**Kick-off: foot-pumped hydraulic lift actuator for medical beds**

Hospitals want beds that staff can raise without mains or battery. We need a self-contained hydraulic actuator, pumped and released by one foot pedal. Plan for 3,000 a year.

**Performance**
- Lift 6 kN through 160 mm; hold 8 kN at any height. It must stop lifting before 8 kN.
- Full lift in at most 30 strokes, with at most 300 N on a 300 mm pedal.
- The pedal points away from the rod. Pressing it down at most 40° pumps; lifting it at most 15° lowers. Let go, it centres and the bed stops.
- Lower at a steady 12 mm/s whatever the patient weighs, and still come down with 25 kg on the rod.
- Sink at most 5 mm in 12 hours under 6 kN.
- Survive 700 N at the pedal's end against either stop.
- Last 40,000 full lifts.

**Fitting the bed**
- It swings in two bearing cups, bore 38 mm at the outer end and 39 mm at the inner. The actuator's shoulders stand 85 mm apart, its trunnion ends 110 mm.
- The pedal levers sit outside the cups on the same axis. They have 18 mm bores and 8 mm cross pins, 140 mm apart; the drive ends 160 mm over all.
- The linkage has a 12 mm pin in a fork with a 22 mm slot. The fork reaches 10 mm from the pin's centre toward the actuator. The pin stands 272 mm from the trunnion axis with the bed down, 432 mm with it up.
- With the rod level, there is room for 35 mm above the trunnion axis, 55 mm below and 30 mm behind.
- It works at any angle from rod upright to 10° rod down.
- Mass at most 3.5 kg, filled.

**Environment:** indoors, washed often with water and disinfectant.

Processes and suppliers are open.

The designer's answer:

**What one press of the foot can do**

Thirty strokes for 160 mm means at least 5.3 mm a stroke. At 300 N on 300 mm I have 90 N m, friction included. These two limits settle the pump once the ram is chosen.

A 22 mm ram has 380 mm², so 6 kN needs 15.8 MPa and 8 kN needs 21 MPa. A 16 mm ram would need 40 MPa to hold 8 kN, more than the 35 MPa rating of the small expander plugs I want for the drillings. A 28 mm ram would displace 99 ml, and in a sealed tank that swing presses on the pedal shaft's lip seals. I take 22 mm.

The crank has a 25 mm radius and turns 35°, from 8° on one side of upright to 27° on the other. That moves the pump piston 25 × (sin 8° + sin 27°) = 14.8 mm. A 14 mm piston then raises the ram 14.8 × (14/22)² = 6.0 mm, or 27 strokes in all. A 12 mm piston would need 37. A 16 mm piston needs 84 N m before friction, and friction takes it over 90. With 14 mm, oil and pump spring ask (2,430 + 186) N × 25 mm = 65 N m; with friction I expect about 80.

**160 mm of stroke between pins 272 mm apart**

With the rod home, 112 mm is left for everything that isn't stroke: 62 mm from the pedal axis to the rod's foot, 14 mm of rod guide, 23 mm of gland and 13 mm to the eye.

The pedal shaft must run through hollow trunnions, so the crank hangs between them. A pump standing upright below the shaft would be simple, but mine takes 61 mm from bore floor to roller, and there is only 55 mm. It therefore lies parallel to the rod, 25 mm below it, with its barrel reaching back into the housing.

For the oil, a separate tank under the cylinder could be about 38 mm across and would add joints. A 60 mm reservoir round the 33 mm pressure tube gives 1,700 mm² of annulus and needs only an O-ring at each end. The gland screws onto the tube and clamps the reservoir against the valve block. I fill 320 ml and plug at half stroke, with about 95 ml of air by estimate. The ram moves that by 30 ml either way, so by that estimate the air stays just within 0.5 bar of the room's; its volume is to be measured.

**The ram and its short grip**

I make the rod a displacement ram. Only the gland's U-cup seals it, so wear in the tube can't leak the load down. The rod is C45, ground and hard chromed. As a plain 22 mm column 432 mm long it would buckle at about 128 kN.

The worse load is sideways, because the eye carries the pedal's torque. At 700 N × 300 mm = 210 N m and full stroke, the eye sees 210/0.432 = 486 N. Guide and bush centres are then only 25 mm apart, so the bush takes 486 × 206/25 = 4.0 kN, about 25 MPa on bronze. A longer grip would cost stroke or pin distance.

With the rod home, the guide's land leaves the tube for a 26 mm room in the block, where oil can get round it. Its collar, 0.3 mm smaller than the bore, guides the foot there.

The S355 tube is thinnest under pressure behind its O-rings, 25 mm inside and 29.95 outside. At 21 MPa that is 118 MPa of hoop stress. When the rod is pumped against its upper stop, the relief pressure pulls the guide's M8 screw with 7.2 kN, or 197 MPa.

**One pedal, three positions**

The crank's roller pushes the piston. A lug on the other side of its hub pushes the release pin, 13 mm above the rod's axis. Two springs working against each other would leave neutral wherever friction lets it rest. I give each its own stop: the pump spring holds the piston back in its barrel, worth 2.8 N m at the pedal, and the return spring holds the release pin on its keeper, worth 4.4 N m. The pedal rests between them. The first 3° or so of release close a 0.8 mm gap before the ball lifts.

At 210 N m the roller presses with 210/0.0223 = 9.4 kN. The piston bottoms on the block, so the four M6 housing screws share that force, about 2.4 kN each on average and somewhat more on the upper two. In release, a flat heel on the crank meets the housing's 7.5 mm end wall with about 7.7 kN.

The 18 mm shaft is weakest at its 8 mm pin holes. Torsion there is about 300 MPa nominal, beyond soft 304 stainless. Hardened 420, at about 750 MPa of shear yield, carries it; how well it stands disinfectant is to be tested.

**Holding, lowering, refusing**

Steel balls on 3 mm steel seats hold the load; a sliding spool would always seep. The relief poppet sits between pump and reservoir, so it can't drop a raised bed. Its spring gives 29 N on a 1.4 mm seat, or 19 MPa, which is 7.2 kN at the rod.

A fixed orifice would lower a heavy patient faster than a light one. I put a 0.6 mm orifice in the head of a sprung spool, which covers its outlet ports as flow rises. At 12 mm/s the flow is 4.6 ml/s and the orifice drops about 0.2 MPa, which balances the spring at roughly 4 N.

No hose or cable is needed. The oil runs in drillings, and three cross drillings end in expander plugs.

**How 3,000 a year shapes the pieces**

The housing is gravity die cast in A356, with draft on its walls and the trunnions left as cast to fit the tapered cups. Milling it from solid would waste most of the bar. Only the joint face, holes and shaft bore are machined. The valve block sees 21 MPa, where casting pores could leak, so it is milled from 6061-T6 bar. The crank is investment cast in 42CrMo4, because fork, lug and heel would take many set-ups to mill; its hexagon is broached. Most round pieces are turned, and the five in 100Cr6, such as the roller and the pump piston, are hardened and ground. The reservoir is drawn tube, necked at one end. Seals, balls, screws, dowels, clips, copper rings and strainer are bought.

**Putting it together**

All valves and the pump screw into one face of the block. The tube, ram, reservoir and gland follow on the other. In the housing, I press in the far bush, hold the crank inside, pass the shaft through, then press in the near bush and tighten the crank's set screw. Gasket and housing close over the valves. The two upper screws drop in from above, ahead of the bosses. For service, four screws bare every valve without disturbing the ram.

**Against the brief**

- Lift 6 kN, 160 mm: met by calculation, at 15.8 MPa.
- Hold 8 kN: at 21 MPa the tube keeps to a third of S355's yield; the valve block, with 2 mm between ram room and pump bore, is to be worked out. The outlet seat's press fit may be only about 0.01 mm tight, so each unit needs a pressure test.
- Stops lifting before 8 kN: met at the 19 MPa setting, 7.2 kN; the rise in a fast stroke is to be tested.
- Strokes: 27 on swept volume; valve losses to be tested.
- Foot force: about 270 N expected; friction to be tested.
- Pedal travel: met, 35° and 10°. Centring is to be tested with seal friction and the pedal's weight, to be asked of the buyer: the pump spring carries only 9 N at its end.
- 12 mm/s, lowering under 25 kg, and sink: to be tested.
- 700 N on the pedal: shaft, bush (25 of bronze's 100 MPa or more) and screws (about 3 kN of 11.6 for class 8.8) hold by calculation. The crank, the floor under the piston, which is loaded off centre, and the end wall at an estimated 100 MPa are to be tested.
- 40,000 lifts: 1.1 million pump strokes; springs and seals to be tested, fatigue of valve block, crank and shaft to be worked out.
- Cups: missed as drawn. Trunnions and bores are both 38 and 39 mm, which leaves nothing for paint or running. The casting must shrink by a clearance to be agreed with the buyer; the running fit, as cast and painted, is then to be tested.
- Pedal pins, fork and pin distances: met. The gland's wiper ends 1 mm short of the fork. The pedal's pin holes lie 8° off square to the rod at rest. That stays open: they must be turned against the hexagon, unless the buyer's levers can allow for it.
- Room: met, with 30 mm above, 50 below and 25 behind.
- Working angle: estimated good to 15° rod down; to be tested.
- Mass: estimated 2.8 kg dry and 3.1 kg filled; to be weighed.
- Washing: to be tested. The wiper guards the rod, but the shaft seals' lips face the oil, and a raised bed leaves about 0.24 bar of suction behind them; they need an outer lip too.

Two tight places remain. The crank's set-screw pad passes the release pin by about 0.45 mm, so its cast height needs a limit, and the crank's 0.4 mm end play depends on two bush seats cut one from the other.

design.py (build123d, millimetres) builds the pieces and their assembly, and ends with product, the parts list, where each made piece names the folder of its shop programs. Part 1 of 2:

FILE: design.py
"""Foot-pumped hydraulic lift actuator for medical beds: 160 mm stroke, 6 kN, 22 mm ram, 14 mm pump.

The rod points along -x and the pedal shaft lies along y. Places are measured from where the two axes cross.
"""
from math import cos, pi, radians, sin, sqrt, tan

from build123d import *


# Layout
AXIS_HEIGHT = 50
STROKE = 160
BODY_W, BODY_H, BODY_R = 60, 80, 1
BODY_Z = BODY_H / 2 - AXIS_HEIGHT
JOINT_X = -57
CAP_X = -259
EYE_CLOSED = 272  # shaft to rod eye
SCREW_PITCH = (48, 70)
SCREWS = [(a * SCREW_PITCH[0] / 2, BODY_Z + b * SCREW_PITCH[1] / 2) for a in (-1, 1) for b in (-1, 1)]
SCREW_D, SCREW_CLEAR_D, SCREW_TAP, SCREW_DRILL = 6, 6.6, 12.5, 14.5  # depths
DOWELS = [(a * 26, BODY_Z + a * 29) for a in (-1, 1)]
DOWEL_D, DOWEL_L, DOWEL_HOLE = 3, 10, 6

# Fits and edges
RUNNING, PRESS, LAPPED = 0.05, 0.05, 0.03
PIN_GRIP, HARD_GRIP = 0.03, 0.02  # interference of small pressed parts: in aluminium, and in hardened steel
CLOSE_IN = 0.03  # the bore of a bronze bush shrinks by this as it is pressed in
EDGE, LEAD = 0.3, 0.5
SEAL_LEAD, SEAL_LEAD_L = 0.4, 1  # the ramp that a seal passes
FINE = 1  # pitch of the valve threads
UNDERCUT, UNDERCUT_L = 1.4, 2  # thread relief, off the diameter

# Housing
END_X, END_R = 25, 2.5
FLANGE_T, FLANGE_DRAFT = 9, 0.2
FLANGE_X = JOINT_X + FLANGE_T
LEDGE_DRAFT = 2
# Sections: width, height, width of the spine, height between the ledges; radii at spine, rebate and ledge
SKIN_FRONT = (BODY_W - 2 * FLANGE_DRAFT, BODY_H - 2 * FLANGE_DRAFT, 36, 53.5, 3.5, 3.5, 1.5)
SKIN_END = (57, 69, 33.5, 51.5, 3.5, 3.5, 3)
ROOM_MOUTH = (52, 72, 28, 46, 3, 7, 3)
ROOM_FLOOR = (48.8, 61.5, 25.2, 43.2, 2, 6, 2)
WALL, END_WALL, ROOM_R = 4, 7.5, 1.5  # the end wall is the crank's release stop
STOP_X = END_X - END_WALL
TRUNNION_D, TRUNNION_ROOT_D, TRUNNION_SPAN = 38, 39, 110
SHOULDER_D, SHOULDER_ROOT_D, SHOULDER_SPAN, BOSS_R, BOSS_BLEND = 41.6, 42.5, 85, 0.7, 1.2
BOSS_BORE = 22
SHAFT_SEAL_D, SHAFT_SEAL_L, SEAL_RECESS = 24, 4, 7
GASKET_T, GASKET_GAP = 1, 0.8
PAD_W, PAD_H, PAD_R, PAD_PLAY = 12, 13.5, 3, 0.2  # corner pads that limit the gasket's squeeze

# Valve block; depths run from its deck toward the rod
BLOCK_T = 27
FRONT_X = JOINT_X - BLOCK_T
DECK_H, DECK_PLAY, GASKET_PLAY = 3, 0.6, 0.1  # the deck carries the valves, stands into the housing and locates the gasket all round
DECK_X, FRONT_DEPTH = JOINT_X + DECK_H, DECK_H + BLOCK_T
SPIGOT_L, SPIGOT_PLAY, SPIGOT_LEAD = 9, 0.1, 1
SPIGOT_GROOVE_AT, SPIGOT_GROOVE_W, SPIGOT_GROOVE_DEPTH, SPIGOT_CORD = 2.5, 2.8, 1.5, 2
FOOT_ROOM_D, FOOT_DEPTH = 26, 8  # the oil passes round the guide when the rod is home
SOCKET_DEPTH, SOCKET_SEAL_L, SOCKET_TAP = 16, 6, 14.5
VALVE_Y, GALLERY_Z, OUTLET_Z, RELEASE_Z = 19, -21, -8, 13
INLET, RELIEF, OUTLET, RELEASE = (-VALVE_Y, GALLERY_Z), (VALVE_Y, GALLERY_Z), (VALVE_Y, OUTLET_Z), (0, RELEASE_Z)
BALANCE = [(-VALVE_Y, -12), (-VALVE_Y, 9)]  # oil below, air above
FILL, FILL_DEPTH, FILL_WELL_D, FILL_WELL_L = (0, -41), 11, 13, 4  # the plug lies flush
FILL_PLUG_L, FILL_TAP = 8, 8.5  # DIN 908
PORT_D, VALVE_TAP, RELIEF_DEPTH = 8, 11, 13
PUMP_TAP, PUMP_DEPTH, RELEASE_TAP, RELEASE_DEPTH = 11.5, 13, 9, 10.5
GALLERY_D, GALLERY_DEPTH, GALLERY_L = 4.2, 23.5, 47.5
RISER_L = AXIS_HEIGHT + OUTLET_Z + 2
FEED_D, FEED_DEPTH, FEED_L = 3, 14, 23
EXPANDER_D, EXPANDER_L = 5, 5.5
INLET_SEAT_DEPTH, INLET_ROOM_DEPTH, OUTLET_SEAT_DEPTH = 16, 24.5, 16.5
OUTLET_SEAT_D, OUTLET_SEAT_L = 6, 4  # a steel insert, which the load presses onto its shoulder
SMALL_RING, LARGE_RING = (8.2, 11.5, 1), (14.2, 18, 1.5)  # DIN 7603 copper rings: bore, outside, thickness
SPOT_DEPTH, SPOT_PLAY = 0.5, 0.1  # spot faces centre the rings

# Reservoir and pressure tube. The unit takes 320 ml of ISO VG 32 oil and is plugged at half stroke, so that its air stays
# within 0.5 bar of the room's. With the deep side below, the inlet lies under oil from rod upright to 15 degrees rod down
TANK_D, NECK_D, TANK_WALL = 60, 50, 1.5
CAP_L = 11
TANK_L = FRONT_X - CAP_X - CAP_L
NECK_L, TAPER_L, TAPER_R = 9, 17, 12
TANK_SEAT_D, TANK_SEAT_L = 57.4, 11
NECK_SEAT_D = NECK_D - 2 * TANK_WALL
TUBE_D, TUBE_BORE, TUBE_PITCH, TUBE_THREAD_L = 33, 25, 1.5, 15
NOSE_D, NOSE_L, NOSE_LEAD_L = 30, 10.5, 1.3
NOSE_GROOVE_D, NOSE_GROOVE_AT, NOSE_GROOVE_W, NOSE_CORD = 27.7, 2, 2.1, 1.5
TUBE_X = DECK_X - SOCKET_DEPTH

# Rod
ROD_D, ROD_PLAY = 22, 0.08  # f7 once the chrome is on
EYE_D, EYE_FROM_TIP, TIP_D, TIP_L, TIP_RAMP, TIP_EDGE = 12, 10, 21, 18, 2, 1.5  # for the bed's 12 mm pin
TAIL_D, TAIL_L = 17, 8.2  # bottoms in the guide
GUIDE_L, GUIDE_LAND_L, GUIDE_FLOOR = 14, 8, 6
STOP_COLLAR_D = 24.7  # ahead of the land: at full stroke, land and rod bush still span 33 mm
GUIDE_GROOVES, GUIDE_GROOVE_D, GUIDE_GROOVE_DEPTH, GUIDE_GROOVE_L = 3, 4, 1.2, 9
FOOT_SCREW_D, FOOT_SCREW_PITCH, FOOT_SCREW_L = 8, 1.25, 16  # carries the relief force at full stroke
FOOT_CLEAR_D, FOOT_SINK_D, FOOT_CORE_D, FOOT_TAP, FOOT_DRILL = 8.4, 18.4, 6.8, 12.5, 15
FOOT_HEAD_D = 2.24 * FOOT_SCREW_D  # ISO 10642
FOOT_X = DECK_X - FOOT_DEPTH - STROKE
ROD_L = EYE_CLOSED + EYE_FROM_TIP + DECK_X - FOOT_DEPTH - GUIDE_FLOOR

# Gland, from its outer face: wiper, bush, seal, and the wall that stops the guide
CAP_EDGE = 1
SPANNER_D, SPANNER_DEPTH, SPANNER_AT, SPANNER_ANGLE = 4, 5, 6.5, 25
GLAND_L, GLAND_SKIRT_D, GLAND_LAND_D = 46, 40, 22.3
ROD_SEAL_D, WIPER_L, WIPER_LIP = 28, 4, 2
ROD_BUSH_D, ROD_BUSH_L = 25, 8
ROD_SEAL_AT, ROD_SEAL_W, ROD_SEAL_L = 14, 5, 4.5
GLAND_STOP = FOOT_X - GUIDE_L - CAP_X
GLAND_RELIEF_D, GLAND_RELIEF_AT, GLAND_THREAD_AT = 33.5, 30.5, 33.5
TUBE_L = TUBE_X - CAP_X - GLAND_STOP - 0.5  # short of the stop wall, so that the gland clamps the reservoir

# Pedal shaft and crank
SHAFT_D, SHAFT_L, SHAFT_EDGE = 18, 160, 0.8
PIN_D, PEDAL_HOLE_FROM_END = 8, 10  # for the pedal's 8 mm spring pins
DRIVE_HEX, DRIVE_PLAY, DRIVE_CORNER_D = 19, 0.1, 21.4  # it drives the crank, passes the boss's bore and lies between the bushes
REST_ANGLE, PUMP_ANGLE, RELEASE_ANGLE = 8, 35, 10  # the ball lifts after the first 3 degrees of release
BUSH_L, BUSH_FLANGE_D, BUSH_FLANGE_L = 36, 23.8, 2
BUSH_RELIEF_D, BUSH_RELIEF_L = 18.5, 11  # where it stands clear of the wall it only takes the end thrust
BUSH_SEAT_Y = TRUNNION_SPAN / 2 - SEAL_RECESS  # the seats set the crank's end play: one is cut from the other, within 0.1
BUSH_Y = BUSH_SEAT_Y + BUSH_FLANGE_L
HUB_D, HUB_PLAY, COLLAR_D, CAST_R = 28, 0.4, 25, 1
HUB_L = 2 * (BUSH_Y - BUSH_L) - HUB_PLAY
GRUB_D, GRUB_PITCH, GRUB_L, GRUB_PAD_D = 5, 0.8, 5, 8  # the set screw takes up the hexagon's play; its pad swings past the release pin
GRUB_PAD_X = HUB_D / 2 + 0.2
CRANK_R, ARM_W, ARM_T, ARM_BLEND, FORK_W, FORK_AT = 25, 16, 20, 4, 10, 15
ARM_L, ARM_BEND_AT, TOE_X = 37, 28, -1
HEEL_L, HEEL_RUN, HEEL_R = 11, 5, 1.5  # at full release the heel lies flat on the end wall, by its lower corner
LUG_FACE_X, LUG_W, LUG_H, LUG_R = -9, 16, 19, 3
LUG_X = (LUG_FACE_X + LUG_R) * cos(radians(REST_ANGLE)) - (LUG_H - LUG_R) * sin(radians(REST_ANGLE)) - LUG_R
ROLLER_D, ROLLER_L, AXLE_D = 18, 9.5, 8.01  # the axle is a stock 8 m6 dowel
ROLLER_X, ROLLER_Z = CRANK_R * sin(radians(REST_ANGLE)), -CRANK_R * cos(radians(REST_ANGLE))

# Pump
PUMP = (0, -CRANK_R)
PUMP_D = 14
PUMP_TRAVEL = ROLLER_X + CRANK_R * sin(radians(PUMP_ANGLE - REST_ANGLE))
BARREL_D, BARREL_L, BARREL_BORE_L, BARREL_NOSE_L, BARREL_THREAD_L = 20, 36.5, 30, 1.5, 14
BARREL_HEX, BARREL_HEX_L, VENT_D, VENT_AT = 17, 5.5, 3, 28.5
BARREL_X = DECK_X - PUMP_DEPTH + LARGE_RING[2]
STEM_D, BUFFER_D, BUFFER_L = 10, 12, 3  # the buffer meets the block and ends the pedal's stroke
PISTON_X = DECK_X - PUMP_DEPTH + PUMP_TRAVEL
PISTON_L, HEAD_L = ROLLER_X - ROLLER_D / 2 - PISTON_X, BARREL_X + BARREL_BORE_L - PISTON_X
PISTON_GROOVE_D, PISTON_GROOVE_AT, PISTON_GROOVE_W, PISTON_CORD, BACKUP_T = 10.8, 6, 4, 2, 1.3
PUMP_CLIP, PUSH_CLIP, CLIP_PLAY = (8, 16, 1), (5, 11, 0.7), 0.05  # DIN 6799: groove, outside, thickness
SEAT_D, SEAT_L, SEAT_PILOT_D, SEAT_PILOT_L = 26, 4, 20.2, 1.5
SEAT_X = BARREL_X + BARREL_L + PUMP_TRAVEL + 0.5  # the piston bottoms before the seat meets the barrel
PUMP_CLIP_AT = SEAT_X + SEAT_L - PISTON_X

# Ball valves, all on steel seats; at assembly a blow on its ball coins each reamed edge to a land of 0.2
BALL_D, BALL_SEAT_D, BALL_LIFT, POCKET_D = 5, 3, 1.5, 4.2
BALL_SIT = sqrt(BALL_D**2 - BALL_SEAT_D**2) / 2  # ball centre over its seat, and over its spring
BALL_STOP = sqrt(BALL_D**2 - POCKET_D**2) / 2  # ball centre over the rim of its spring pocket
BALL_SPRING_L = 7
POCKET_FLOOR = 2 * BALL_SIT + BALL_SPRING_L  # from the seat
RING_X = DECK_X - SPOT_DEPTH
HEAD_X = RING_X + SMALL_RING[2]
PLUG_HEAD_D, PLUG_THREAD_L, PLUG_NOSE_D = 11.5, 10, 6
KEY, KEY_DEPTH, KEY_PILOT_L = 4, 3, 3.8  # hexagon sockets
INLET_HEAD_L, INLET_SHANK_L = 7, INLET_SEAT_DEPTH + HEAD_X - DECK_X
OUTLET_SEAT_AT = OUTLET_SEAT_DEPTH + HEAD_X - DECK_X  # from the plug's shoulder
OUTLET_HEAD_L, OUTLET_SHANK_L = 5, OUTLET_SEAT_AT - BALL_SIT - BALL_LIFT - BALL_STOP
OUTLET_POCKET_AT = OUTLET_SEAT_AT - POCKET_FLOOR
STRAINER_D, STRAINER_L, STRAINER_SEAT_L = 8, 7, 2.5

# Relief valve, from its round shoulder, which covers the whole ring; set to 19 MPa and locked before it is screwed in
RELIEF_HEX, RELIEF_HEX_L, RELIEF_L, RELIEF_SEAT_D, RELIEF_SEAT_AT, RELIEF_TAP = 10, 6, 26, 1.4, 2.5, 10
RELIEF_PORT_D, RELIEF_PORT_AT = 2, 3.8
POPPET_D, POPPET_TIP_D, POPPET_ANGLE, POPPET_HEAD_L, POPPET_STEM_D, POPPET_LIFT = 4.6, 0.6, 30, 5, 2.8, 1.2
POPPET_X = HEAD_X + RELIEF_SEAT_AT - (RELIEF_SEAT_D - POPPET_TIP_D) / 2 / tan(radians(POPPET_ANGLE))
ADJUSTER_D, ADJUSTER_L, LOCK_NUT_L = 6, 12, 3.2

# Lowering cartridge, from its inner end
RELEASE_THREAD_D, RELEASE_SHANK_L, RELEASE_HEX, RELEASE_HEX_L, RELEASE_D, RELEASE_L = 14, 8.5, 17, 5.5, 12, 41
RELEASE_X = RING_X + LARGE_RING[2] - RELEASE_SHANK_L
RETAINER_D, RETAINER_L, RETAINER_TAP = 10, 4, 5.5
SLEEVE_FIT_D, SLEEVE_PLAY, SLEEVE_FIT_DEPTH, SLEEVE_ROOM_D = 9, 0.01, 12, 8.8  # ground, so that little oil passes the spool by
SLEEVE_D, SLEEVE_L, SLEEVE_LAND_L, SLEEVE_BORE_L, CAGE_D = 7.6, 24.5, 7.5, 12, 5.8
METER_D, METER_AT, CAGE_PORT_D = 1.2, 8.3, 2
HONED_L, RUN_OUT_D, RUN_OUT_L = 9.5, 5.4, 1.5  # the spool's bore is honed right through into an undercut
SPOOL_D, SPOOL_L, SPOOL_BORE, SPOOL_HEAD_L, ORIFICE_D = 5, 7, 3.4, 1, 0.6
SPOOL_TRAVEL = HONED_L + RUN_OUT_L - SPOOL_L
RELEASE_SEAT_AT, RELEASE_SEAT_L, RELEASE_TRAVEL = RETAINER_L + SLEEVE_L, 2, 2.8
CAGE_L = BALL_SIT + RELEASE_TRAVEL + BALL_STOP
DRAIN_D, DRAIN_AT = 2, 31.7
RELEASE_BALL_X = RELEASE_X + RELEASE_SEAT_AT - BALL_SIT

# Release pin, from its nose. The return spring holds it on its keeper, against the lug and clear of the ball: the pedal's neutral
PUSH_D, PUSH_L, PUSH_NOSE_D, PUSH_NOSE_L, PUSH_CLIP_AT = 6, 20.5, 1.8, 5, 16.5
PUSH_X = LUG_X - PUSH_L
PUSH_TRAVEL = 3.4  # the pedal stops about 1 mm short of this
KEEPER_D, KEEPER_HOLE, KEEPER_AT, SLOT_W = 2, 1.98, 38.5, 2.5
SLOT_L = KEEPER_D + PUSH_TRAVEL
SLOT_AT = RELEASE_X + KEEPER_AT + PUSH_TRAVEL / 2 - PUSH_X
RETURN_WASHER = (6.4, 18, 1.6)  # ISO 7093
RETURN_X, RETURN_WASHER_X = RELEASE_X + RELEASE_SHANK_L + RELEASE_HEX_L, PUSH_X + PUSH_CLIP_AT - RETURN_WASHER[2]

# Springs: wire, outside, active coils, free length, fitted length
PUMP_SPRING = (2.5, 25.8, 6.25, 64, SEAT_X + SEAT_PILOT_L - DECK_X)  # 2.8 N m at the pedal's neutral
RETURN_SPRING = (2.8, 18, 6, 40.5, RETURN_WASHER_X - RETURN_X)  # 4.4 N m against lowering
CHECK_SPRING = (0.25, 3.5, 9, 8, BALL_SPRING_L)  # opens at 0.2 bar, so that the pump primes itself
RELEASE_SPRING = (0.5, 4, 5, 8.2, BALL_SPRING_L)
RELIEF_SPRING = (0.8, 4.8, 9, 17, 13)
FLOW_SPRING = (0.4, 3.2, 12, 13.5, SLEEVE_BORE_L - SPOOL_HEAD_L)  # 12 mm/s of descent
ADJUSTER_X = POPPET_X + POPPET_HEAD_L + RELIEF_SPRING[4] + ADJUSTER_L


# Outlines of round pieces: (diameter, z), with z rising

def starts(d, z, edge=EDGE, run=None):
    """A diameter that begins at z with a chamfer."""
    return [(d - 2 * edge, z), (d, z + (run or abs(edge)))]


def ends(d, z, edge=EDGE, run=None):
    """A diameter that ends at z with a chamfer; a negative edge opens a bore."""
    return [(d, z - (run or abs(edge))), (d - 2 * edge, z)]


def corners(across_flats):
    return across_flats / cos(radians(30))


ROD_OUTLINE = [
    *starts(TAIL_D - RUNNING, 0, LEAD), (TAIL_D - RUNNING, TAIL_L), *starts(ROD_D - ROD_PLAY, TAIL_L),
    (ROD_D - ROD_PLAY, ROD_L - TIP_L - TIP_RAMP), (TIP_D, ROD_L - TIP_L), *ends(TIP_D, ROD_L, TIP_EDGE)]
GUIDE_OUTLINE = [
    *starts(TUBE_BORE - RUNNING, 0), (TUBE_BORE - RUNNING, GUIDE_LAND_L), (STOP_COLLAR_D, GUIDE_LAND_L + LEAD), *ends(STOP_COLLAR_D, GUIDE_L)]
GUIDE_SINK = starts(FOOT_CLEAR_D, 0, (FOOT_CLEAR_D - FOOT_SINK_D) / 2)
GUIDE_SOCKET = [(TAIL_D, GUIDE_FLOOR), *ends(TAIL_D, GUIDE_L, -LEAD)]
GUIDE_BORE = [*GUIDE_SINK, (FOOT_CLEAR_D, GUIDE_FLOOR), *GUIDE_SOCKET]
TUBE_END = [*starts(NOSE_D - RUNNING, 0, SEAL_LEAD, SEAL_LEAD_L), (NOSE_D - RUNNING, NOSE_L), (TUBE_D, NOSE_L + TUBE_PITCH)]
TUBE_OUTLINE = TUBE_END + [(d, TUBE_L - z) for d, z in reversed(TUBE_END)]
TUBE_INSIDE = [*starts(TUBE_BORE, 0, -LEAD), *ends(TUBE_BORE, TUBE_L, -LEAD)]
GLAND_OUTLINE = [
    *starts(NECK_D, 0, CAP_EDGE), *ends(NECK_D, CAP_L, 0.2), (NECK_SEAT_D - SPIGOT_PLAY, CAP_L),
    *ends(NECK_SEAT_D - SPIGOT_PLAY, CAP_L + SPIGOT_L, SPIGOT_LEAD), (GLAND_SKIRT_D, CAP_L + SPIGOT_L),
    *ends(GLAND_SKIRT_D, GLAND_L, LEAD)]
GLAND_BORE = [
    *starts(ROD_SEAL_D, 0, -LEAD), (ROD_SEAL_D, WIPER_L), *starts(ROD_BUSH_D, WIPER_L, -EDGE), (ROD_BUSH_D, WIPER_L + ROD_BUSH_L),
    (GLAND_LAND_D, WIPER_L + ROD_BUSH_L), (GLAND_LAND_D, GLAND_STOP), (NOSE_D, GLAND_STOP),
    (NOSE_D, GLAND_RELIEF_AT - NOSE_LEAD_L), (TUBE_D - TUBE_PITCH, GLAND_RELIEF_AT), *ends(TUBE_D - TUBE_PITCH, GLAND_L, -1.2)]
TANK_SEAT = [*starts(TANK_SEAT_D, 0, -SEAL_LEAD, SEAL_LEAD_L), (TANK_SEAT_D, TANK_SEAT_L), (TANK_SEAT_D - 1, TANK_SEAT_L + 2)]
ROD_BUSH_OUTLINE = [*starts(ROD_BUSH_D + PRESS, 0), *ends(ROD_BUSH_D + PRESS, ROD_BUSH_L, EDGE, SEAL_LEAD_L)]
ROD_BUSH_BORE = [*starts(ROD_D + CLOSE_IN, 0, -EDGE), *ends(ROD_D + CLOSE_IN, ROD_BUSH_L, -EDGE)]
BUSH_OUTLINE = [
    *starts(BUSH_FLANGE_D, 0), (BUSH_FLANGE_D, BUSH_FLANGE_L), (BOSS_BORE + PRESS, BUSH_FLANGE_L),
    *ends(BOSS_BORE + PRESS, BUSH_L, EDGE, SEAL_LEAD_L)]
BUSH_BORE = [
    *starts(SHAFT_D + CLOSE_IN, 0, -LEAD), (SHAFT_D + CLOSE_IN, BUSH_L - BUSH_RELIEF_L),
    (BUSH_RELIEF_D, BUSH_L - BUSH_RELIEF_L + SEAL_LEAD_L), *ends(BUSH_RELIEF_D, BUSH_L, -EDGE)]
SHAFT_END = [
    *starts(SHAFT_D - RUNNING, -SHAFT_L / 2, SHAFT_EDGE), (SHAFT_D - RUNNING, -HUB_L / 2 - LEAD), (DRIVE_HEX - DRIVE_PLAY, -HUB_L / 2),
    *starts(DRIVE_CORNER_D, -HUB_L / 2)]
SHAFT_OUTLINE = SHAFT_END + [(d, -z) for d, z in reversed(SHAFT_END)]
ROLLER_OUTLINE = [*starts(ROLLER_D, 0, LEAD), *ends(ROLLER_D, ROLLER_L, LEAD)]
ROLLER_BORE = [*starts(PIN_D + RUNNING, 0, -EDGE), *ends(PIN_D + RUNNING, ROLLER_L, -EDGE)]  # ground to run on the axle
BARREL_OUTLINE = [
    *starts(BARREL_D - UNDERCUT, 0), (BARREL_D - UNDERCUT, BARREL_NOSE_L), (BARREL_D, BARREL_NOSE_L + UNDERCUT / 2),
    *ends(BARREL_D, BARREL_L, 1)]
BARREL_BORE = [
    *starts(PUMP_D, 0, -LEAD, BARREL_NOSE_L), (PUMP_D, BARREL_BORE_L), *starts(STEM_D, BARREL_BORE_L, -LEAD),
    *ends(STEM_D, BARREL_L, -EDGE)]
PISTON_OUTLINE = [
    *starts(BUFFER_D, 0), (BUFFER_D, BUFFER_L), *starts(PUMP_D - RUNNING, BUFFER_L, LEAD, SEAL_LEAD_L),
    *ends(PUMP_D - RUNNING, HEAD_L, LEAD), (STEM_D - RUNNING, HEAD_L), *ends(STEM_D - RUNNING, PISTON_L, LEAD)]
SEAT_OUTLINE = [*starts(SEAT_PILOT_D, 0, LEAD), (SEAT_PILOT_D, SEAT_PILOT_L), (SEAT_D, SEAT_PILOT_L), *ends(SEAT_D, SEAT_L, 1)]
SEAT_BORE = [*starts(STEM_D + 0.1, 0, -EDGE), (STEM_D + 0.1, SEAT_L)]
PLUG_SHANK = [(PLUG_NOSE_D, -PLUG_THREAD_L), (PORT_D, 1 - PLUG_THREAD_L), (PORT_D, 0), (PLUG_HEAD_D, 0)]
INLET_OUTLINE = [*starts(PLUG_NOSE_D, -INLET_SHANK_L), *PLUG_SHANK, *ends(PLUG_HEAD_D, INLET_HEAD_L, LEAD)]
OUTLET_OUTLINE = [*starts(PLUG_NOSE_D, -OUTLET_SHANK_L), *PLUG_SHANK, *ends(PLUG_HEAD_D, OUTLET_HEAD_L, LEAD)]
OUTLET_SEAT_OUTLINE = [*starts(OUTLET_SEAT_D + PIN_GRIP, 0, EDGE, SEAL_LEAD_L), *ends(OUTLET_SEAT_D + PIN_GRIP, OUTLET_SEAT_L)]
RELIEF_OUTLINE = [*starts(PORT_D, -PLUG_THREAD_L, UNDERCUT / 2), (PORT_D, 0), (PLUG_HEAD_D, 0), *ends(PLUG_HEAD_D, RELIEF_L, 1)]
POPPET_OUTLINE = [
    (POPPET_TIP_D, 0), (POPPET_D, (POPPET_D - POPPET_TIP_D) / 2 / tan(radians(POPPET_ANGLE))), (POPPET_D, POPPET_HEAD_L),
    (POPPET_STEM_D, POPPET_HEAD_L), *ends(POPPET_STEM_D, POPPET_HEAD_L + RELIEF_SPRING[4] - POPPET_LIFT)]
RELEASE_OUTLINE = [
    *starts(RELEASE_THREAD_D, 0, UNDERCUT / 2), (RELEASE_THREAD_D, RELEASE_SHANK_L),
    *starts(corners(RELEASE_HEX) + 0.4, RELEASE_SHANK_L, 1), *ends(corners(RELEASE_HEX) + 0.4, RELEASE_SHANK_L + RELEASE_HEX_L, 1),
    (RELEASE_D, RELEASE_SHANK_L + RELEASE_HEX_L), *ends(RELEASE_D, RELEASE_L, LEAD)]
PUSH_OUTLINE = [(PUSH_NOSE_D, 0), (PUSH_NOSE_D, PUSH_NOSE_L - 1), (PUSH_D - RUNNING, PUSH_NOSE_L), *ends(PUSH_D - RUNNING, PUSH_L)]
SLEEVE_OUTLINE = [
    *starts(SLEEVE_FIT_D - SLEEVE_PLAY, 0), (SLEEVE_FIT_D - SLEEVE_PLAY, SLEEVE_LAND_L - SEAL_LEAD_L), (SLEEVE_D, SLEEVE_LAND_L),
    *ends(SLEEVE_D, SLEEVE_L)]
SPOOL_OUTLINE = [*starts(SPOOL_D - LAPPED, 0), (SPOOL_D - LAPPED, SPOOL_L)]  # the sharp rim meters the flow
RETAINER_OUTLINE = [*starts(RETAINER_D, 0, UNDERCUT / 2), *ends(RETAINER_D, RETAINER_L, UNDERCUT / 2)]


# Sketches

def half_section(outline, bore=None):
    """Half the section of a round piece, to revolve about Z."""
    bore = bore or [(0, outline[0][1]), (0, outline[-1][1])]
    with BuildSketch(Plane.XZ) as half:
        Polygon(*[(d / 2, z) for d, z in outline + bore[::-1]], align=None)
    return half.sketch


def band(inner, outer, length, z=0):
    """Half the section of a plain ring or groove."""
    return half_section([(outer, z), (outer, z + length)], [(inner, z), (inner, z + length)])


def hexagon(across_flats, z):
    with BuildSketch(Plane.XY.offset(z)) as outline:
        RegularPolygon(across_flats / 2, 6, major_radius=False)
    return outline.sketch


def around_hexagon(across_flats, z):
    """What is milled away to leave a hexagon."""
    with BuildSketch(Plane.XY.offset(z)) as waste:
        Circle(across_flats)
        RegularPolygon(across_flats / 2, 6, major_radius=False, mode=Mode.SUBTRACT)
    return waste.sketch


def clip_groove(clip, z):
    """Half the section of the groove for an E-clip that lies at z."""
    groove_d, outside, thickness = clip
    return band(groove_d, outside, thickness + CLIP_PLAY, z - CLIP_PLAY)


def across(x):
    """The plane square to the rod at x, about the middle of the body."""
    return Plane(origin=(x, 0, BODY_Z), x_dir=(0, 1, 0), z_dir=(1, 0, 0))


def cross_corners(width, height, spine, ledges, spine_r, rebate_r, ledge_r):
    """Corners (u, v, radius) of a rectangle with a rebate for a screw in each corner."""
    rise = (width - spine) / 2 * tan(radians(LEDGE_DRAFT))
    quarter = [(width / 2, ledges / 2, ledge_r), (spine / 2, ledges / 2 + rise, rebate_r), (spine / 2, height / 2, spine_r)]
    half = quarter + [(-u, v, r) for u, v, r in reversed(quarter)]
    return half + [(-u, -v, r) for u, v, r in half]


def deck_corners(grow=0):
    """The housing's mouth, less the deck's play."""
    by = grow - DECK_PLAY
    *sizes, spine_r, rebate_r, ledge_r = ROOM_MOUTH
    return cross_corners(*[size + 2 * by for size in sizes], spine_r + by, rebate_r - by, ledge_r + by)


def arm_corners():
    """The crank's arm, hanging from the shaft's axis; its heel stands upright at full release."""
    lean = radians(REST_ANGLE + RELEASE_ANGLE)
    heel = [((STOP_X + z * sin(lean)) / cos(lean), z, HEEL_R) for z in (-ARM_L, HEEL_L - ARM_L)]
    return [(-ARM_W / 2, 0, 0), (-ARM_W / 2, -ARM_BEND_AT, ARM_W / 2), (TOE_X, -ARM_L, HEEL_R), *heel,
            (ARM_W / 2, HEEL_L + HEEL_RUN - ARM_L, ARM_BLEND), (ARM_W / 2, 0, 0)]


def gasket_corners():
    u, v = BODY_W / 2 - PAD_W - PAD_PLAY, BODY_H / 2 - PAD_H - PAD_PLAY
    quarter = [(BODY_W / 2 - LEAD, v, LEAD), (u, v, PAD_R + PAD_PLAY), (u, BODY_H / 2 - LEAD, LEAD)]
    half = quarter + [(-u, v, r) for u, v, r in reversed(quarter)]
    return half + [(-u, -v, r) for u, v, r in half]


def rounded(points, plane=Plane.XY):
    """A polygon through (u, v, radius)."""
    with BuildSketch(plane) as outline:
        Polygon(*[(u, v) for u, v, _ in points], align=None)
        for u, v, radius in points:
            if radius:
                fillet(outline.vertices().sort_by_distance((u, v, 0))[0], radius)
    return outline.sketch


# Made pieces

def oil_room():
    with BuildPart() as room:
        loft([rounded(cross_corners(*ROOM_MOUTH), across(JOINT_X)), rounded(cross_corners(*ROOM_FLOOR), across(STOP_X))], ruled=True)
        fillet(room.faces().sort_by(Axis.X)[-1].edges(), ROOM_R)
    return room.part


def housing_casting():
    with BuildPart() as casting:
        loft([rounded(cross_corners(*SKIN_FRONT), across(FLANGE_X)), rounded(cross_corners(*SKIN_END), across(END_X))], ruled=True)
        fillet(casting.faces().sort_by(Axis.X)[-1].edges(), END_R)
        for x, draft in ((JOINT_X, 0), (FLANGE_X, FLANGE_DRAFT)):
            with BuildSketch(across(x)):
                RectangleRounded(BODY_W - 2 * draft, BODY_H - 2 * draft, BODY_R)
        loft(ruled=True)
        # Stepped trunnion bosses
        boss = [(SHOULDER_ROOT_D / 2, SKIN_END[2] / 2 - WALL, 0), (SHOULDER_D / 2, SHOULDER_SPAN / 2, BOSS_R),
                (TRUNNION_ROOT_D / 2, SHOULDER_SPAN / 2, LEAD), (TRUNNION_D / 2, TRUNNION_SPAN / 2, BOSS_R), (0, TRUNNION_SPAN / 2, 0)]
        downward = Plane(origin=(0, 0, 0), x_dir=(0, 0, -1), z_dir=(1, 0, 0))
        revolve(rounded([(r, -y, edge) for r, y, edge in reversed(boss)] + boss, downward), Axis.Y)
        fillet(casting.edges(Select.NEW), BOSS_BLEND)
        add(oil_room(), mode=Mode.SUBTRACT)
    return casting.part


def make_housing():
    with BuildPart() as housing:
        add(housing_casting())
        with Locations(Plane.XZ):
            Hole(BOSS_BORE / 2)
        for side in (-1, 1):
            mouth = Plane(origin=(0, side * TRUNNION_SPAN / 2, 0), z_dir=(0, side, 0))
            with Locations(mouth):
                CounterSinkHole(SHAFT_SEAL_D / 2, SHAFT_SEAL_D / 2 + EDGE, SEAL_RECESS, 90)
            with Locations(mouth.offset(-SEAL_RECESS)):
                CounterSinkHole(BOSS_BORE / 2, BOSS_BORE / 2 + EDGE, 1, 90)
        with BuildSketch(across(JOINT_X)):
            Rectangle(BODY_W + 2, BODY_H + 2)
            with GridLocations(BODY_W, BODY_H, 2, 2):
                RectangleRounded(2 * PAD_W, 2 * PAD_H, PAD_R, mode=Mode.SUBTRACT)
        extrude(amount=GASKET_GAP, mode=Mode.SUBTRACT)
        with BuildSketch(Plane.YZ.offset(JOINT_X)):
            with Locations(*SCREWS):
                Circle(SCREW_CLEAR_D / 2)
        extrude(amount=FLANGE_T, mode=Mode.SUBTRACT)
        with Locations(*[Plane(origin=(JOINT_X, y, z), z_dir=(-1, 0, 0)) for y, z in DOWELS]):
            CounterSinkHole(DOWEL_D / 2 + RUNNING, DOWEL_D / 2 + EDGE, DOWEL_HOLE, 90)
    return housing.part


def make_valve_block():
    def rear(depth, *spots):
        return Locations(*[Plane(origin=(-depth, y, z), z_dir=(1, 0, 0)) for y, z in spots])

    def front(depth, y, z):
        return Locations(Plane(origin=(-depth, y, z), z_dir=(-1, 0, 0)))

    def tapped(d, pitch, thread, drilled):
        Hole((d - pitch) / 2, drilled)
        Hole(d / 2, thread)
        Cone(d / 2, d / 2 + 2 * EDGE, 2 * EDGE, mode=Mode.SUBTRACT)

    reach = FRONT_DEPTH + SPIGOT_L
    with BuildPart() as block:
        with BuildSketch(across(-DECK_H)):
            RectangleRounded(BODY_W, BODY_H, BODY_R)
        extrude(amount=-BLOCK_T)
        chamfer(block.faces().sort_by(Axis.X)[-1].edges(), EDGE)
        with rear(DECK_H, *SCREWS):
            tapped(SCREW_D, FINE, SCREW_TAP, SCREW_DRILL)
        with rear(DECK_H, *DOWELS):
            CounterSinkHole((DOWEL_D - PIN_GRIP) / 2, DOWEL_D / 2 + EDGE, DOWEL_HOLE, 90)
        # Deck
        extrude(rounded(deck_corners(), across(-DECK_H)), DECK_H, dir=(1, 0, 0))
        chamfer(block.faces().sort_by(Axis.X)[-1].edges(), EDGE)
        # Spigot for the reservoir
        with BuildSketch(Plane.YZ.offset(-FRONT_DEPTH)):
            Circle((TANK_SEAT_D - SPIGOT_PLAY) / 2)
        extrude(amount=-SPIGOT_L)
        chamfer(block.faces().sort_by(Axis.X)[0].edges(), SPIGOT_LEAD)
        with BuildSketch(Plane.YZ.offset(-FRONT_DEPTH - SPIGOT_GROOVE_AT)):
            Circle(TANK_D / 2)
            Circle(TANK_SEAT_D / 2 - SPIGOT_GROOVE_DEPTH, mode=Mode.SUBTRACT)
        extrude(amount=-SPIGOT_GROOVE_W, mode=Mode.SUBTRACT)
        # Socket for the pressure tube, and room for the rod's foot
        with front(reach, 0, 0):
            tapped(TUBE_D, TUBE_PITCH, SOCKET_TAP, reach - SOCKET_DEPTH - SOCKET_SEAL_L)
            Hole(NOSE_D / 2, reach - SOCKET_DEPTH)
            Hole(FOOT_ROOM_D / 2, reach - FOOT_DEPTH)
        with front(SOCKET_DEPTH + SOCKET_SEAL_L - NOSE_LEAD_L / 2, 0, 0):
            Cone(NOSE_D / 2, (TUBE_D - TUBE_PITCH) / 2, NOSE_LEAD_L, mode=Mode.SUBTRACT)
        # Fill port
        with front(FRONT_DEPTH, *FILL):
            Hole(FILL_WELL_D / 2, FILL_WELL_L)
        with front(FRONT_DEPTH - FILL_WELL_L, *FILL):
            tapped(PORT_D, FINE, FILL_TAP, FILL_DEPTH)
        # Ports, the valves' in their spot faces
        with rear(0, PUMP):
            tapped(BARREL_D, FINE, PUMP_TAP, PUMP_DEPTH)
        for spot, (_, ring_d, _), d, thread, drilled in valve_ports():
            with rear(0, spot):
                Hole(ring_d / 2 + SPOT_PLAY, SPOT_DEPTH)
            with rear(SPOT_DEPTH, spot):
                tapped(d, FINE, thread - SPOT_DEPTH, drilled - SPOT_DEPTH)
        with rear(0, INLET):
            Hole(POCKET_D / 2, INLET_SEAT_DEPTH + POCKET_FLOOR)
        with rear(0, OUTLET):
            Hole(BALL_SEAT_D / 2, GALLERY_DEPTH)
        with rear(OUTLET_SEAT_DEPTH, OUTLET):
            CounterSinkHole(OUTLET_SEAT_D / 2, OUTLET_SEAT_D / 2 + EDGE, OUTLET_SEAT_L, 90)
        with rear(0, RELIEF, (0, GALLERY_Z)):
            Hole(GALLERY_D / 2, GALLERY_DEPTH + LEAD)
        with rear(0, FILL, *BALANCE):
            Hole(GALLERY_D / 2, reach)
        # Gallery, riser and feed, each behind an expander plug
        for mouth, outward, d, length in cross_drillings():
            with Locations(Plane(origin=mouth, z_dir=outward)):
                Hole(d / 2, length)
                with Locations((0, 0, -length)):
                    Cone(0, d / 2, 0.3 * d, align=(Align.CENTER, Align.CENTER, Align.MAX), mode=Mode.SUBTRACT)
                CounterSinkHole(EXPANDER_D / 2, EXPANDER_D / 2 + EDGE, EXPANDER_L, 90)
                with Locations((0, 0, -EXPANDER_L)):
                    CounterSinkHole(d / 2, EXPANDER_D / 2, 1, 118)
    return block.part


def valve_ports():
    """Place, copper ring, thread, and the depths tapped and drilled, in the block."""
    return [(INLET, SMALL_RING, PORT_D, VALVE_TAP, INLET_ROOM_DEPTH), (RELIEF, SMALL_RING, PORT_D, VALVE_TAP, RELIEF_DEPTH),
            (OUTLET, SMALL_RING, PORT_D, VALVE_TAP, OUTLET_SEAT_DEPTH), (RELEASE, LARGE_RING, RELEASE_THREAD_D, RELEASE_TAP, RELEASE_DEPTH)]


def cross_drillings():
    """Mouth, outward direction, diameter and length, in the block."""
    return [((-GALLERY_DEPTH, BODY_W / 2, GALLERY_Z), (0, 1, 0), GALLERY_D, GALLERY_L),
            ((-FEED_DEPTH, BODY_W / 2, OUTLET_Z), (0, 1, 0), FEED_D, FEED_L),
            ((-GALLERY_DEPTH, VALVE_Y, -AXIS_HEIGHT), (0, 0, -1), GALLERY_D, RISER_L)]


def make_gasket():
    with BuildPart() as gasket:
        extrude(rounded(gasket_corners()), GASKET_T)
        extrude(rounded(deck_corners(GASKET_PLAY)), GASKET_T, mode=Mode.SUBTRACT)
    return gasket.part


def make_reservoir():
    neck, taper = TANK_L - NECK_L, TANK_L - NECK_L - TAPER_L
    outside = [(TANK_D / 2, 0, 0), (TANK_D / 2, taper, TAPER_R), (NECK_D / 2, neck, TAPER_R), (NECK_D / 2, TANK_L, 0)]
    inside = [(NECK_D / 2 - TANK_WALL, TANK_L, 0), (NECK_D / 2 - TANK_WALL, neck, TAPER_R + TANK_WALL),
              (TANK_D / 2 - TANK_WALL, taper, TAPER_R - TANK_WALL), (TANK_D / 2 - TANK_WALL, 0, 0)]
    with BuildPart() as reservoir:
        revolve(rounded(outside + inside, Plane.XZ))
        revolve(half_section(TANK_SEAT), mode=Mode.SUBTRACT)
        revolve(half_section(ends(NECK_SEAT_D, TANK_L, -SEAL_LEAD, SEAL_LEAD_L)), mode=Mode.SUBTRACT)
    return reservoir.part


def make_pressure_tube():
    with BuildPart() as tube:
        revolve(half_section(TUBE_OUTLINE, TUBE_INSIDE))
        for z in (NOSE_GROOVE_AT, TUBE_L - NOSE_GROOVE_AT - NOSE_GROOVE_W):
            revolve(band(NOSE_GROOVE_D, TUBE_D, NOSE_GROOVE_W, z), mode=Mode.SUBTRACT)
    return tube.part


def make_gland():
    with BuildPart() as gland:
        revolve(half_section(GLAND_OUTLINE, GLAND_BORE))
        revolve(band(NECK_SEAT_D - 2 * SPIGOT_GROOVE_DEPTH, NECK_D, SPIGOT_GROOVE_W, CAP_L + SPIGOT_GROOVE_AT), mode=Mode.SUBTRACT)
        revolve(band(0, ROD_SEAL_D, ROD_SEAL_W, ROD_SEAL_AT), mode=Mode.SUBTRACT)
        revolve(band(0, GLAND_RELIEF_D, GLAND_THREAD_AT - GLAND_RELIEF_AT, GLAND_RELIEF_AT), mode=Mode.SUBTRACT)
        with Locations((0, 0, GLAND_L)):
            Hole(TUBE_D / 2, GLAND_L - GLAND_THREAD_AT)
        with Locations(*[Plane(origin=(0, a * NECK_D / 2, SPANNER_AT), z_dir=(0, a, 0)) for a in (-1, 1)]):
            Hole(SPANNER_D / 2, SPANNER_DEPTH)
    return gland.part


def make_rod():
    with BuildPart() as rod:
        revolve(half_section(ROD_OUTLINE))
        with Locations(Rot(180, 0, 0)):
            Hole(FOOT_CORE_D / 2, FOOT_DRILL)
            CounterSinkHole(FOOT_SCREW_D / 2, FOOT_SCREW_D / 2 + EDGE, FOOT_TAP, 90)
        with Locations(Pos(0, 0, ROD_L - EYE_FROM_TIP) * Rot(90, 0, 0)):
            Hole(EYE_D / 2)
    return rod.part


def make_rod_guide():
    with BuildPart() as guide:
        revolve(half_section(GUIDE_OUTLINE, GUIDE_BORE))
        with PolarLocations((TUBE_BORE + GUIDE_GROOVE_D) / 2 - GUIDE_GROOVE_DEPTH, GUIDE_GROOVES):
            Hole(GUIDE_GROOVE_D / 2, GUIDE_GROOVE_L)
    return guide.part


def make_rod_bush():
    with BuildPart() as bush:
        revolve(half_section(ROD_BUSH_OUTLINE, ROD_BUSH_BORE))
    return bush.part


def make_pedal_shaft():
    with BuildPart() as shaft:
        extrude(hexagon(DRIVE_HEX, -SHAFT_L / 2), SHAFT_L)
        revolve(half_section(SHAFT_OUTLINE), mode=Mode.INTERSECT)
        with Locations(*[Pos(0, 0, a * (SHAFT_L / 2 - PEDAL_HOLE_FROM_END)) * Rot(0, 90, 0) for a in (-1, 1)]):
            Hole(PIN_D / 2)
    return shaft.part


def make_shaft_bush():
    with BuildPart() as bush:
        revolve(half_section(BUSH_OUTLINE, BUSH_BORE))
    return bush.part


def crank_casting(hub_l=HUB_L):
    arm = rounded(arm_corners())
    with BuildPart() as casting:
        with BuildSketch(Plane.XZ) as outline:
            Circle(HUB_D / 2)
            add(arm)
            with Locations((LUG_FACE_X, 0)):
                RectangleRounded(LUG_W, LUG_H, LUG_R, align=(Align.MIN, Align.MIN))
            fillet([v for v in outline.vertices() if abs(Vector(v).length - HUB_D / 2) < 0.01 and abs(v.Y) > 1], ARM_BLEND)
        extrude(amount=ARM_T / 2, both=True)
        Cylinder(COLLAR_D / 2, hub_l, rotation=(90, 0, 0))
        fillet(casting.edges(Select.NEW), CAST_R)
        with BuildSketch(Plane.YZ):
            Circle(GRUB_PAD_D / 2)
        extrude(amount=-GRUB_PAD_X)
        with BuildSketch(Plane.YZ):
            with Locations((0, -FORK_AT)):
                RectangleRounded(FORK_W, CRANK_R, CAST_R, align=(Align.CENTER, Align.MAX))
        extrude(amount=HUB_D, both=True, mode=Mode.SUBTRACT)
    return casting.part


def make_crank():
    with BuildPart() as crank:
        add(crank_casting())
        with Locations(*[Plane(origin=(0, a * HUB_L / 2, 0), z_dir=(0, a, 0)) for a in (-1, 1)]):
            CounterSinkHole((DRIVE_HEX + DRIVE_PLAY) / 2 + RUNNING, DRIVE_HEX / 2 + LEAD, HUB_L, 90)
        with BuildSketch(Plane.XZ):
            RegularPolygon((DRIVE_HEX + DRIVE_PLAY) / 2, 6, major_radius=False, rotation=30)
        extrude(amount=HUB_L / 2, both=True, mode=Mode.SUBTRACT)
        with Locations(Plane(origin=(0, ARM_T / 2, -CRANK_R), z_dir=(0, 1, 0))):
            CounterSinkHole((AXLE_D - HARD_GRIP) / 2, PIN_D / 2 + LEAD, ARM_T, 90)
        with Locations(Plane(origin=(-GRUB_PAD_X, 0, 0), z_dir=(-1, 0, 0))):
            CounterSinkHole(GRUB_D / 2, GRUB_D / 2 + EDGE, GRUB_PAD_X / 2, 90)
    return crank.part


def make_roller():
    with BuildPart() as roller:
        revolve(half_section(ROLLER_OUTLINE, ROLLER_BORE))
    return roller.part


def make_pump_barrel():
    with BuildPart() as barrel:
        revolve(half_section(BARREL_OUTLINE, BARREL_BORE))
        extrude(around_hexagon(BARREL_HEX, BARREL_L), -BARREL_HEX_L, mode=Mode.SUBTRACT)
        with Locations(Pos(0, 0, VENT_AT) * Rot(90, 0, 0)):
            Hole(VENT_D / 2)
    return barrel.part


def make_pump_piston():
    with BuildPart() as piston:
        revolve(half_section(PISTON_OUTLINE))
        revolve(band(PISTON_GROOVE_D, PUMP_D, PISTON_GROOVE_W, PISTON_GROOVE_AT), mode=Mode.SUBTRACT)
        revolve(clip_groove(PUMP_CLIP, PUMP_CLIP_AT), mode=Mode.SUBTRACT)
    return piston.part


def make_spring_seat():
    with BuildPart() as seat:
        revolve(half_section(SEAT_OUTLINE, SEAT_BORE))
    return seat.part


def make_inlet_seat():
    with BuildPart() as seat:
        revolve(half_section(INLET_OUTLINE))
        revolve(band(PORT_D - UNDERCUT, PLUG_HEAD_D, UNDERCUT_L, -UNDERCUT_L), mode=Mode.SUBTRACT)
        with Locations((0, 0, INLET_HEAD_L)):
            Hole(BALL_SEAT_D / 2)
            Hole(KEY / 2 + RUNNING, STRAINER_SEAT_L + KEY_PILOT_L)
            CounterSinkHole(STRAINER_D / 2, STRAINER_D / 2 + EDGE, STRAINER_SEAT_L, 90)
        extrude(hexagon(KEY, INLET_HEAD_L - STRAINER_SEAT_L), -KEY_DEPTH, mode=Mode.SUBTRACT)
    return seat.part


def make_outlet_seat():
    with BuildPart() as seat:
        revolve(half_section(OUTLET_SEAT_OUTLINE))
        Hole(BALL_SEAT_D / 2)
    return seat.part


def make_outlet_plug():
    with BuildPart() as plug:
        revolve(half_section(OUTLET_OUTLINE))
        revolve(band(PORT_D - UNDERCUT, PLUG_HEAD_D, UNDERCUT_L, -UNDERCUT_L), mode=Mode.SUBTRACT)
        with Locations((0, 0, -OUTLET_SHANK_L)):
            Hole(POCKET_D / 2, OUTLET_SHANK_L - OUTLET_POCKET_AT)
        with Locations((0, 0, OUTLET_HEAD_L)):
            Hole(KEY / 2 + RUNNING, KEY_PILOT_L)
        extrude(hexagon(KEY, OUTLET_HEAD_L), -KEY_DEPTH, mode=Mode.SUBTRACT)
    return plug.part


def make_relief_body():
    with BuildPart() as body:
        revolve(half_section(RELIEF_OUTLINE))
        extrude(around_hexagon(RELIEF_HEX, RELIEF_L), -RELIEF_HEX_L, mode=Mode.SUBTRACT)
        revolve(band(PORT_D - UNDERCUT, PLUG_HEAD_D, UNDERCUT_L, -UNDERCUT_L), mode=Mode.SUBTRACT)
        Hole(RELIEF_SEAT_D / 2)
        with Locations((0, 0, -PLUG_THREAD_L)):
            Hole(BALL_SEAT_D / 2, PLUG_THREAD_L)
        with Locations((0, 0, RELIEF_L)):
            Hole((ADJUSTER_D - FINE) / 2, RELIEF_L - RELIEF_SEAT_AT)
            CounterSinkHole(ADJUSTER_D / 2, ADJUSTER_D / 2 + EDGE, RELIEF_TAP, 90)
        with Locations(Pos(0, 0, RELIEF_PORT_AT) * Rot(90, 0, 0)):
            Hole(RELIEF_PORT_D / 2)
    return body.part


def make_relief_poppet():
    with BuildPart() as poppet:
        revolve(half_section(POPPET_OUTLINE))
    return poppet.part

def make_release_body():
    with BuildPart() as body:
        extrude(hexagon(RELEASE_HEX, 0), RELEASE_L)
        revolve(half_section(RELEASE_OUTLINE), mode=Mode.INTERSECT)
        revolve(band(RELEASE_THREAD_D - UNDERCUT, RELEASE_HEX, UNDERCUT_L, RELEASE_SHANK_L - UNDERCUT_L), mode=Mode.SUBTRACT)
        with Locations(Rot(180, 0, 0)):
            Hole(BALL_SEAT_D / 2)
            Hole(SLEEVE_ROOM_D / 2, RELEASE_SEAT_AT)
            Hole(SLEEVE_FIT_D / 2, SLEEVE_FIT_DEPTH)
            CounterSinkHole(RETAINER_D / 2, RETAINER_D / 2 + EDGE, RETAINER_TAP, 90)
        with Locations((0, 0, RELEASE_L)):
            CounterSinkHole(PUSH_D / 2, PUSH_D / 2 + EDGE, RELEASE_L - RELEASE_SEAT_AT - RELEASE_SEAT_L, 90)
        with Locations(Pos(0, 0, DRAIN_AT) * Rot(90, 0, 0)):
            Hole(DRAIN_D / 2)
        with Locations(Pos(0, 0, KEEPER_AT) * Rot(90, 0, 0)):
            Hole(KEEPER_HOLE / 2)
    return body.part


def make_release_pin():
    with BuildPart() as pin:
        revolve(half_section(PUSH_OUTLINE))
        revolve(clip_groove(PUSH_CLIP, PUSH_CLIP_AT), mode=Mode.SUBTRACT)
        with BuildSketch(Plane.XZ):
            with Locations((0, SLOT_AT)):
                SlotOverall(SLOT_L, SLOT_W, rotation=90)
        extrude(amount=PUSH_D, both=True, mode=Mode.SUBTRACT)
    return pin.part


def make_flow_sleeve():
    with BuildPart() as sleeve:
        revolve(half_section(SLEEVE_OUTLINE))
        with Locations(Rot(180, 0, 0)):
            CounterSinkHole(SPOOL_D / 2, SPOOL_D / 2 + EDGE, HONED_L, 90)
            Hole(SPOOL_BORE / 2, SLEEVE_BORE_L)
        revolve(band(0, RUN_OUT_D, RUN_OUT_L, HONED_L), mode=Mode.SUBTRACT)
        with Locations((0, 0, SLEEVE_L)):
            CounterBoreHole(POCKET_D / 2, CAGE_D / 2, CAGE_L, POCKET_FLOOR)
        for d, z in ((METER_D, METER_AT), (CAGE_PORT_D, SLEEVE_L - BALL_SIT)):
            with Locations(Pos(0, 0, z) * Rot(90, 0, 0)):
                Hole(d / 2)
    return sleeve.part


def make_flow_spool():
    with BuildPart() as spool:
        revolve(half_section(SPOOL_OUTLINE))
        with Locations((0, 0, SPOOL_L)):
            CounterBoreHole(ORIFICE_D / 2, SPOOL_BORE / 2, SPOOL_L - SPOOL_HEAD_L)
    return spool.part


def make_sleeve_retainer():
    with BuildPart() as retainer:
        revolve(half_section(RETAINER_OUTLINE))
        Hole(KEY / 2 + RUNNING)
        extrude(hexagon(KEY, 0), RETAINER_L, mode=Mode.SUBTRACT)
    return retainer.part


def ring(bore, outside, thickness):
    with BuildPart() as plain:
        revolve(band(bore, outside, thickness))
    return plain.part


def coil(wire, outside, coils, free, fitted):
    return ring(outside - 2 * wire, outside, fitted)


def make_pump_spring():
    return coil(*PUMP_SPRING)


def make_return_spring():
    return coil(*RETURN_SPRING)


def make_check_spring():
    return coil(*CHECK_SPRING)


def make_release_spring():
    return coil(*RELEASE_SPRING)


def make_relief_spring():
    return coil(*RELIEF_SPRING)


def make_flow_spring():
    return coil(*FLOW_SPRING)


# Bought parts, to their catalogue sizes

def make_cap_screw(d=SCREW_D, length=20, head_d=10, head_l=6, key=5, key_l=3.3):
    with BuildPart() as screw:
        revolve(half_section([*starts(d, -length, 0.6), (d, 0), (head_d, 0), *ends(head_d, head_l, LEAD)]))
        extrude(hexagon(key, head_l), -key_l, mode=Mode.SUBTRACT)
    return screw.part


def make_guide_screw(key=5, key_l=3):
    head = [(FOOT_SCREW_D, (FOOT_SCREW_D - FOOT_HEAD_D) / 2), (FOOT_HEAD_D, 0)]
    with BuildPart() as screw:
        revolve(half_section([*starts(FOOT_SCREW_D, -FOOT_SCREW_L, 0.8), *head]))
        extrude(hexagon(key, 0), -key_l, mode=Mode.SUBTRACT)
    return screw.part


def make_fill_plug():
    return make_cap_screw(PORT_D, FILL_PLUG_L, head_d=12, head_l=3, key=4, key_l=3.5)


def make_set_screw(d, length):
    with BuildPart() as screw:
        revolve(half_section([*starts(d, -length, 0.6), (d, 0)]))
        extrude(hexagon(d / 2, 0), -0.39 * d, mode=Mode.SUBTRACT)
    return screw.part


def make_lock_nut():
    with BuildPart() as nut:
        extrude(hexagon(10, 0), LOCK_NUT_L)
        Hole(ADJUSTER_D / 2)
    return nut.part


def make_dowel(d, length):
    with BuildPart() as dowel:
        revolve(half_section([*starts(d, 0, d / 10), *ends(d, length, d / 10)]))
    return dowel.part


def make_ball():
    with BuildPart() as ball:
        Sphere(BALL_D / 2)
    return ball.part


def make_o_ring(bore, cord):
    with BuildPart() as o_ring:
        Torus((bore + cord) / 2, cord / 2)
    return o_ring.part


def make_backup_ring():
    with BuildPart() as backup:
        revolve(band(PISTON_GROOVE_D, PUMP_D - RUNNING, BACKUP_T), revolution_arc=357)
    return backup.part


def make_shaft_seal():
    lip, heel, case = SHAFT_D - 0.6, SHAFT_D + 0.2, SHAFT_SEAL_D + 0.1
    with BuildPart() as seal:
        revolve(half_section([(case, 0), *ends(case, SHAFT_SEAL_L)], [(heel, 0), (lip, SHAFT_SEAL_L - 1), (heel, SHAFT_SEAL_L)]))
        revolve(band(SHAFT_D + 2.2, SHAFT_SEAL_D - 2, SHAFT_SEAL_L, 1.5), mode=Mode.SUBTRACT)
    return seal.part


def make_rod_seal():
    flare, middle = 0.7, (ROD_D + ROD_SEAL_D) / 2
    with BuildPart() as cup:
        revolve(half_section([(ROD_SEAL_D, 0), (ROD_SEAL_D + flare, ROD_SEAL_L)], [(ROD_D, 0), (ROD_D - flare, ROD_SEAL_L)]))
        revolve(half_section([(middle + flare, 2), (middle + 2 * flare, ROD_SEAL_L)], [(middle - flare, 2), (middle - 2 * flare, ROD_SEAL_L)]),
                mode=Mode.SUBTRACT)
    return cup.part


def make_wiper():
    with BuildPart() as wiper:
        revolve(half_section([(ROD_D + 1, -WIPER_LIP), (ROD_D + 3, 0), (ROD_SEAL_D + 0.1, 0), *ends(ROD_SEAL_D + 0.1, WIPER_L)],
                             [(ROD_D - 0.6, -WIPER_LIP), (ROD_D - 0.6, 1), (ROD_D + 1, WIPER_L)]))
    return wiper.part


def make_e_clip(groove_d, outside, thickness):
    with BuildPart() as clip:
        with BuildSketch():
            Circle(outside / 2)
            Circle(groove_d / 2, mode=Mode.SUBTRACT)
            Rectangle(outside, 0.81 * groove_d, align=(Align.MIN, Align.CENTER), mode=Mode.SUBTRACT)
        extrude(amount=thickness)
    return clip.part


def make_expander_plug():
    with BuildPart() as plug:
        revolve(half_section([*starts(EXPANDER_D, -EXPANDER_L), (EXPANDER_D, 0)]))
        Hole(1.8, 2.2)
        with Locations((0, 0, -2.4)):
            Sphere(2)
    return plug.part


def make_strainer():
    with BuildPart() as strainer:
        revolve(half_section([(STRAINER_D + 0.09, 0), *ends(STRAINER_D + 0.09, STRAINER_L)]))
        Hole(STRAINER_D / 2 - LEAD, STRAINER_L - LEAD)
        with GridLocations(1.8, 1.8, 3, 3):
            Hole(0.7)
    return strainer.part


# Places

def point(x, y=0, z=0):
    return [x, y, AXIS_HEIGHT + z]


def aft(x, y=0, z=0):
    """The piece's z points toward the housing's closed end."""
    return Pos(*point(x, y, z)) * Rot(0, 90, 0)


def fore(x, y=0, z=0):
    """The piece's z points toward the rod's eye."""
    return Pos(*point(x, y, z)) * Rot(0, -90, 0)


def inward(side, y):
    """On the pedal axis, y out from the middle; the piece's z points inward."""
    return Pos(*point(0, side * y)) * Rot(side * 90, 0, 0)


if __name__ == "__main__":
    on_crank = Pos(*point(0)) * Rot(0, -REST_ANGLE, 0)
    along_y = Rot(-90, 0, 0)
    inlet_ball_x = DECK_X - INLET_SEAT_DEPTH - BALL_SIT
    outlet_ball_x = DECK_X - OUTLET_SEAT_DEPTH + BALL_SIT
    sleeve_x = RELEASE_X + RETAINER_L
    spigot_ring = SPIGOT_GROOVE_AT + SPIGOT_GROOVE_W / 2
    nose_ring = NOSE_GROOVE_AT + NOSE_GROOVE_W / 2
    backup_x = PISTON_X + PISTON_GROOVE_AT + PISTON_GROOVE_W - BACKUP_T

    screw, dowel, ball, expander = make_cap_screw(), make_dowel(DOWEL_D, DOWEL_L), make_ball(), make_expander_plug()
    shaft_bush, shaft_seal = make_shaft_bush(), make_shaft_seal()
    small_ring, large_ring, tube_o_ring, check_spring = ring(*SMALL_RING), ring(*LARGE_RING), make_o_ring(27.5, NOSE_CORD), make_check_spring()

    assembly = Compound(children=[
        Pos(*point(DECK_X)) * make_valve_block(),  # Valve block-1
        Pos(*point(0)) * make_housing(),  # Housing-1
        Pos(*point(0)) * across(JOINT_X + (GASKET_GAP - GASKET_T) / 2).location * make_gasket(),  # Gasket-1
        *[aft(FLANGE_X, y, z) * screw for y, z in SCREWS],  # Housing screw
        *[aft(JOINT_X - DOWEL_L / 2, y, z) * dowel for y, z in DOWELS],  # Dowel
        *[Pos(*point(DECK_X)) * Plane(origin=at, z_dir=way).location * expander for at, way, _, _ in cross_drillings()],  # Expander plug
        *[aft(RING_X, *port) * small_ring for port in (INLET, OUTLET, RELIEF)],  # Small copper washer
        fore(FRONT_X + FILL_WELL_L, *FILL) * small_ring,  # Small copper washer-4
        fore(FRONT_X + FILL_WELL_L - SMALL_RING[2], *FILL) * make_fill_plug(),  # Fill plug-1

        fore(TUBE_X) * make_pressure_tube(),  # Pressure tube-1
        *[fore(TUBE_X - z) * tube_o_ring for z in (nose_ring, TUBE_L - nose_ring)],  # Tube O-ring
        fore(FRONT_X) * make_reservoir(),  # Reservoir-1
        fore(FRONT_X - spigot_ring) * make_o_ring(54, SPIGOT_CORD),  # Base O-ring-1
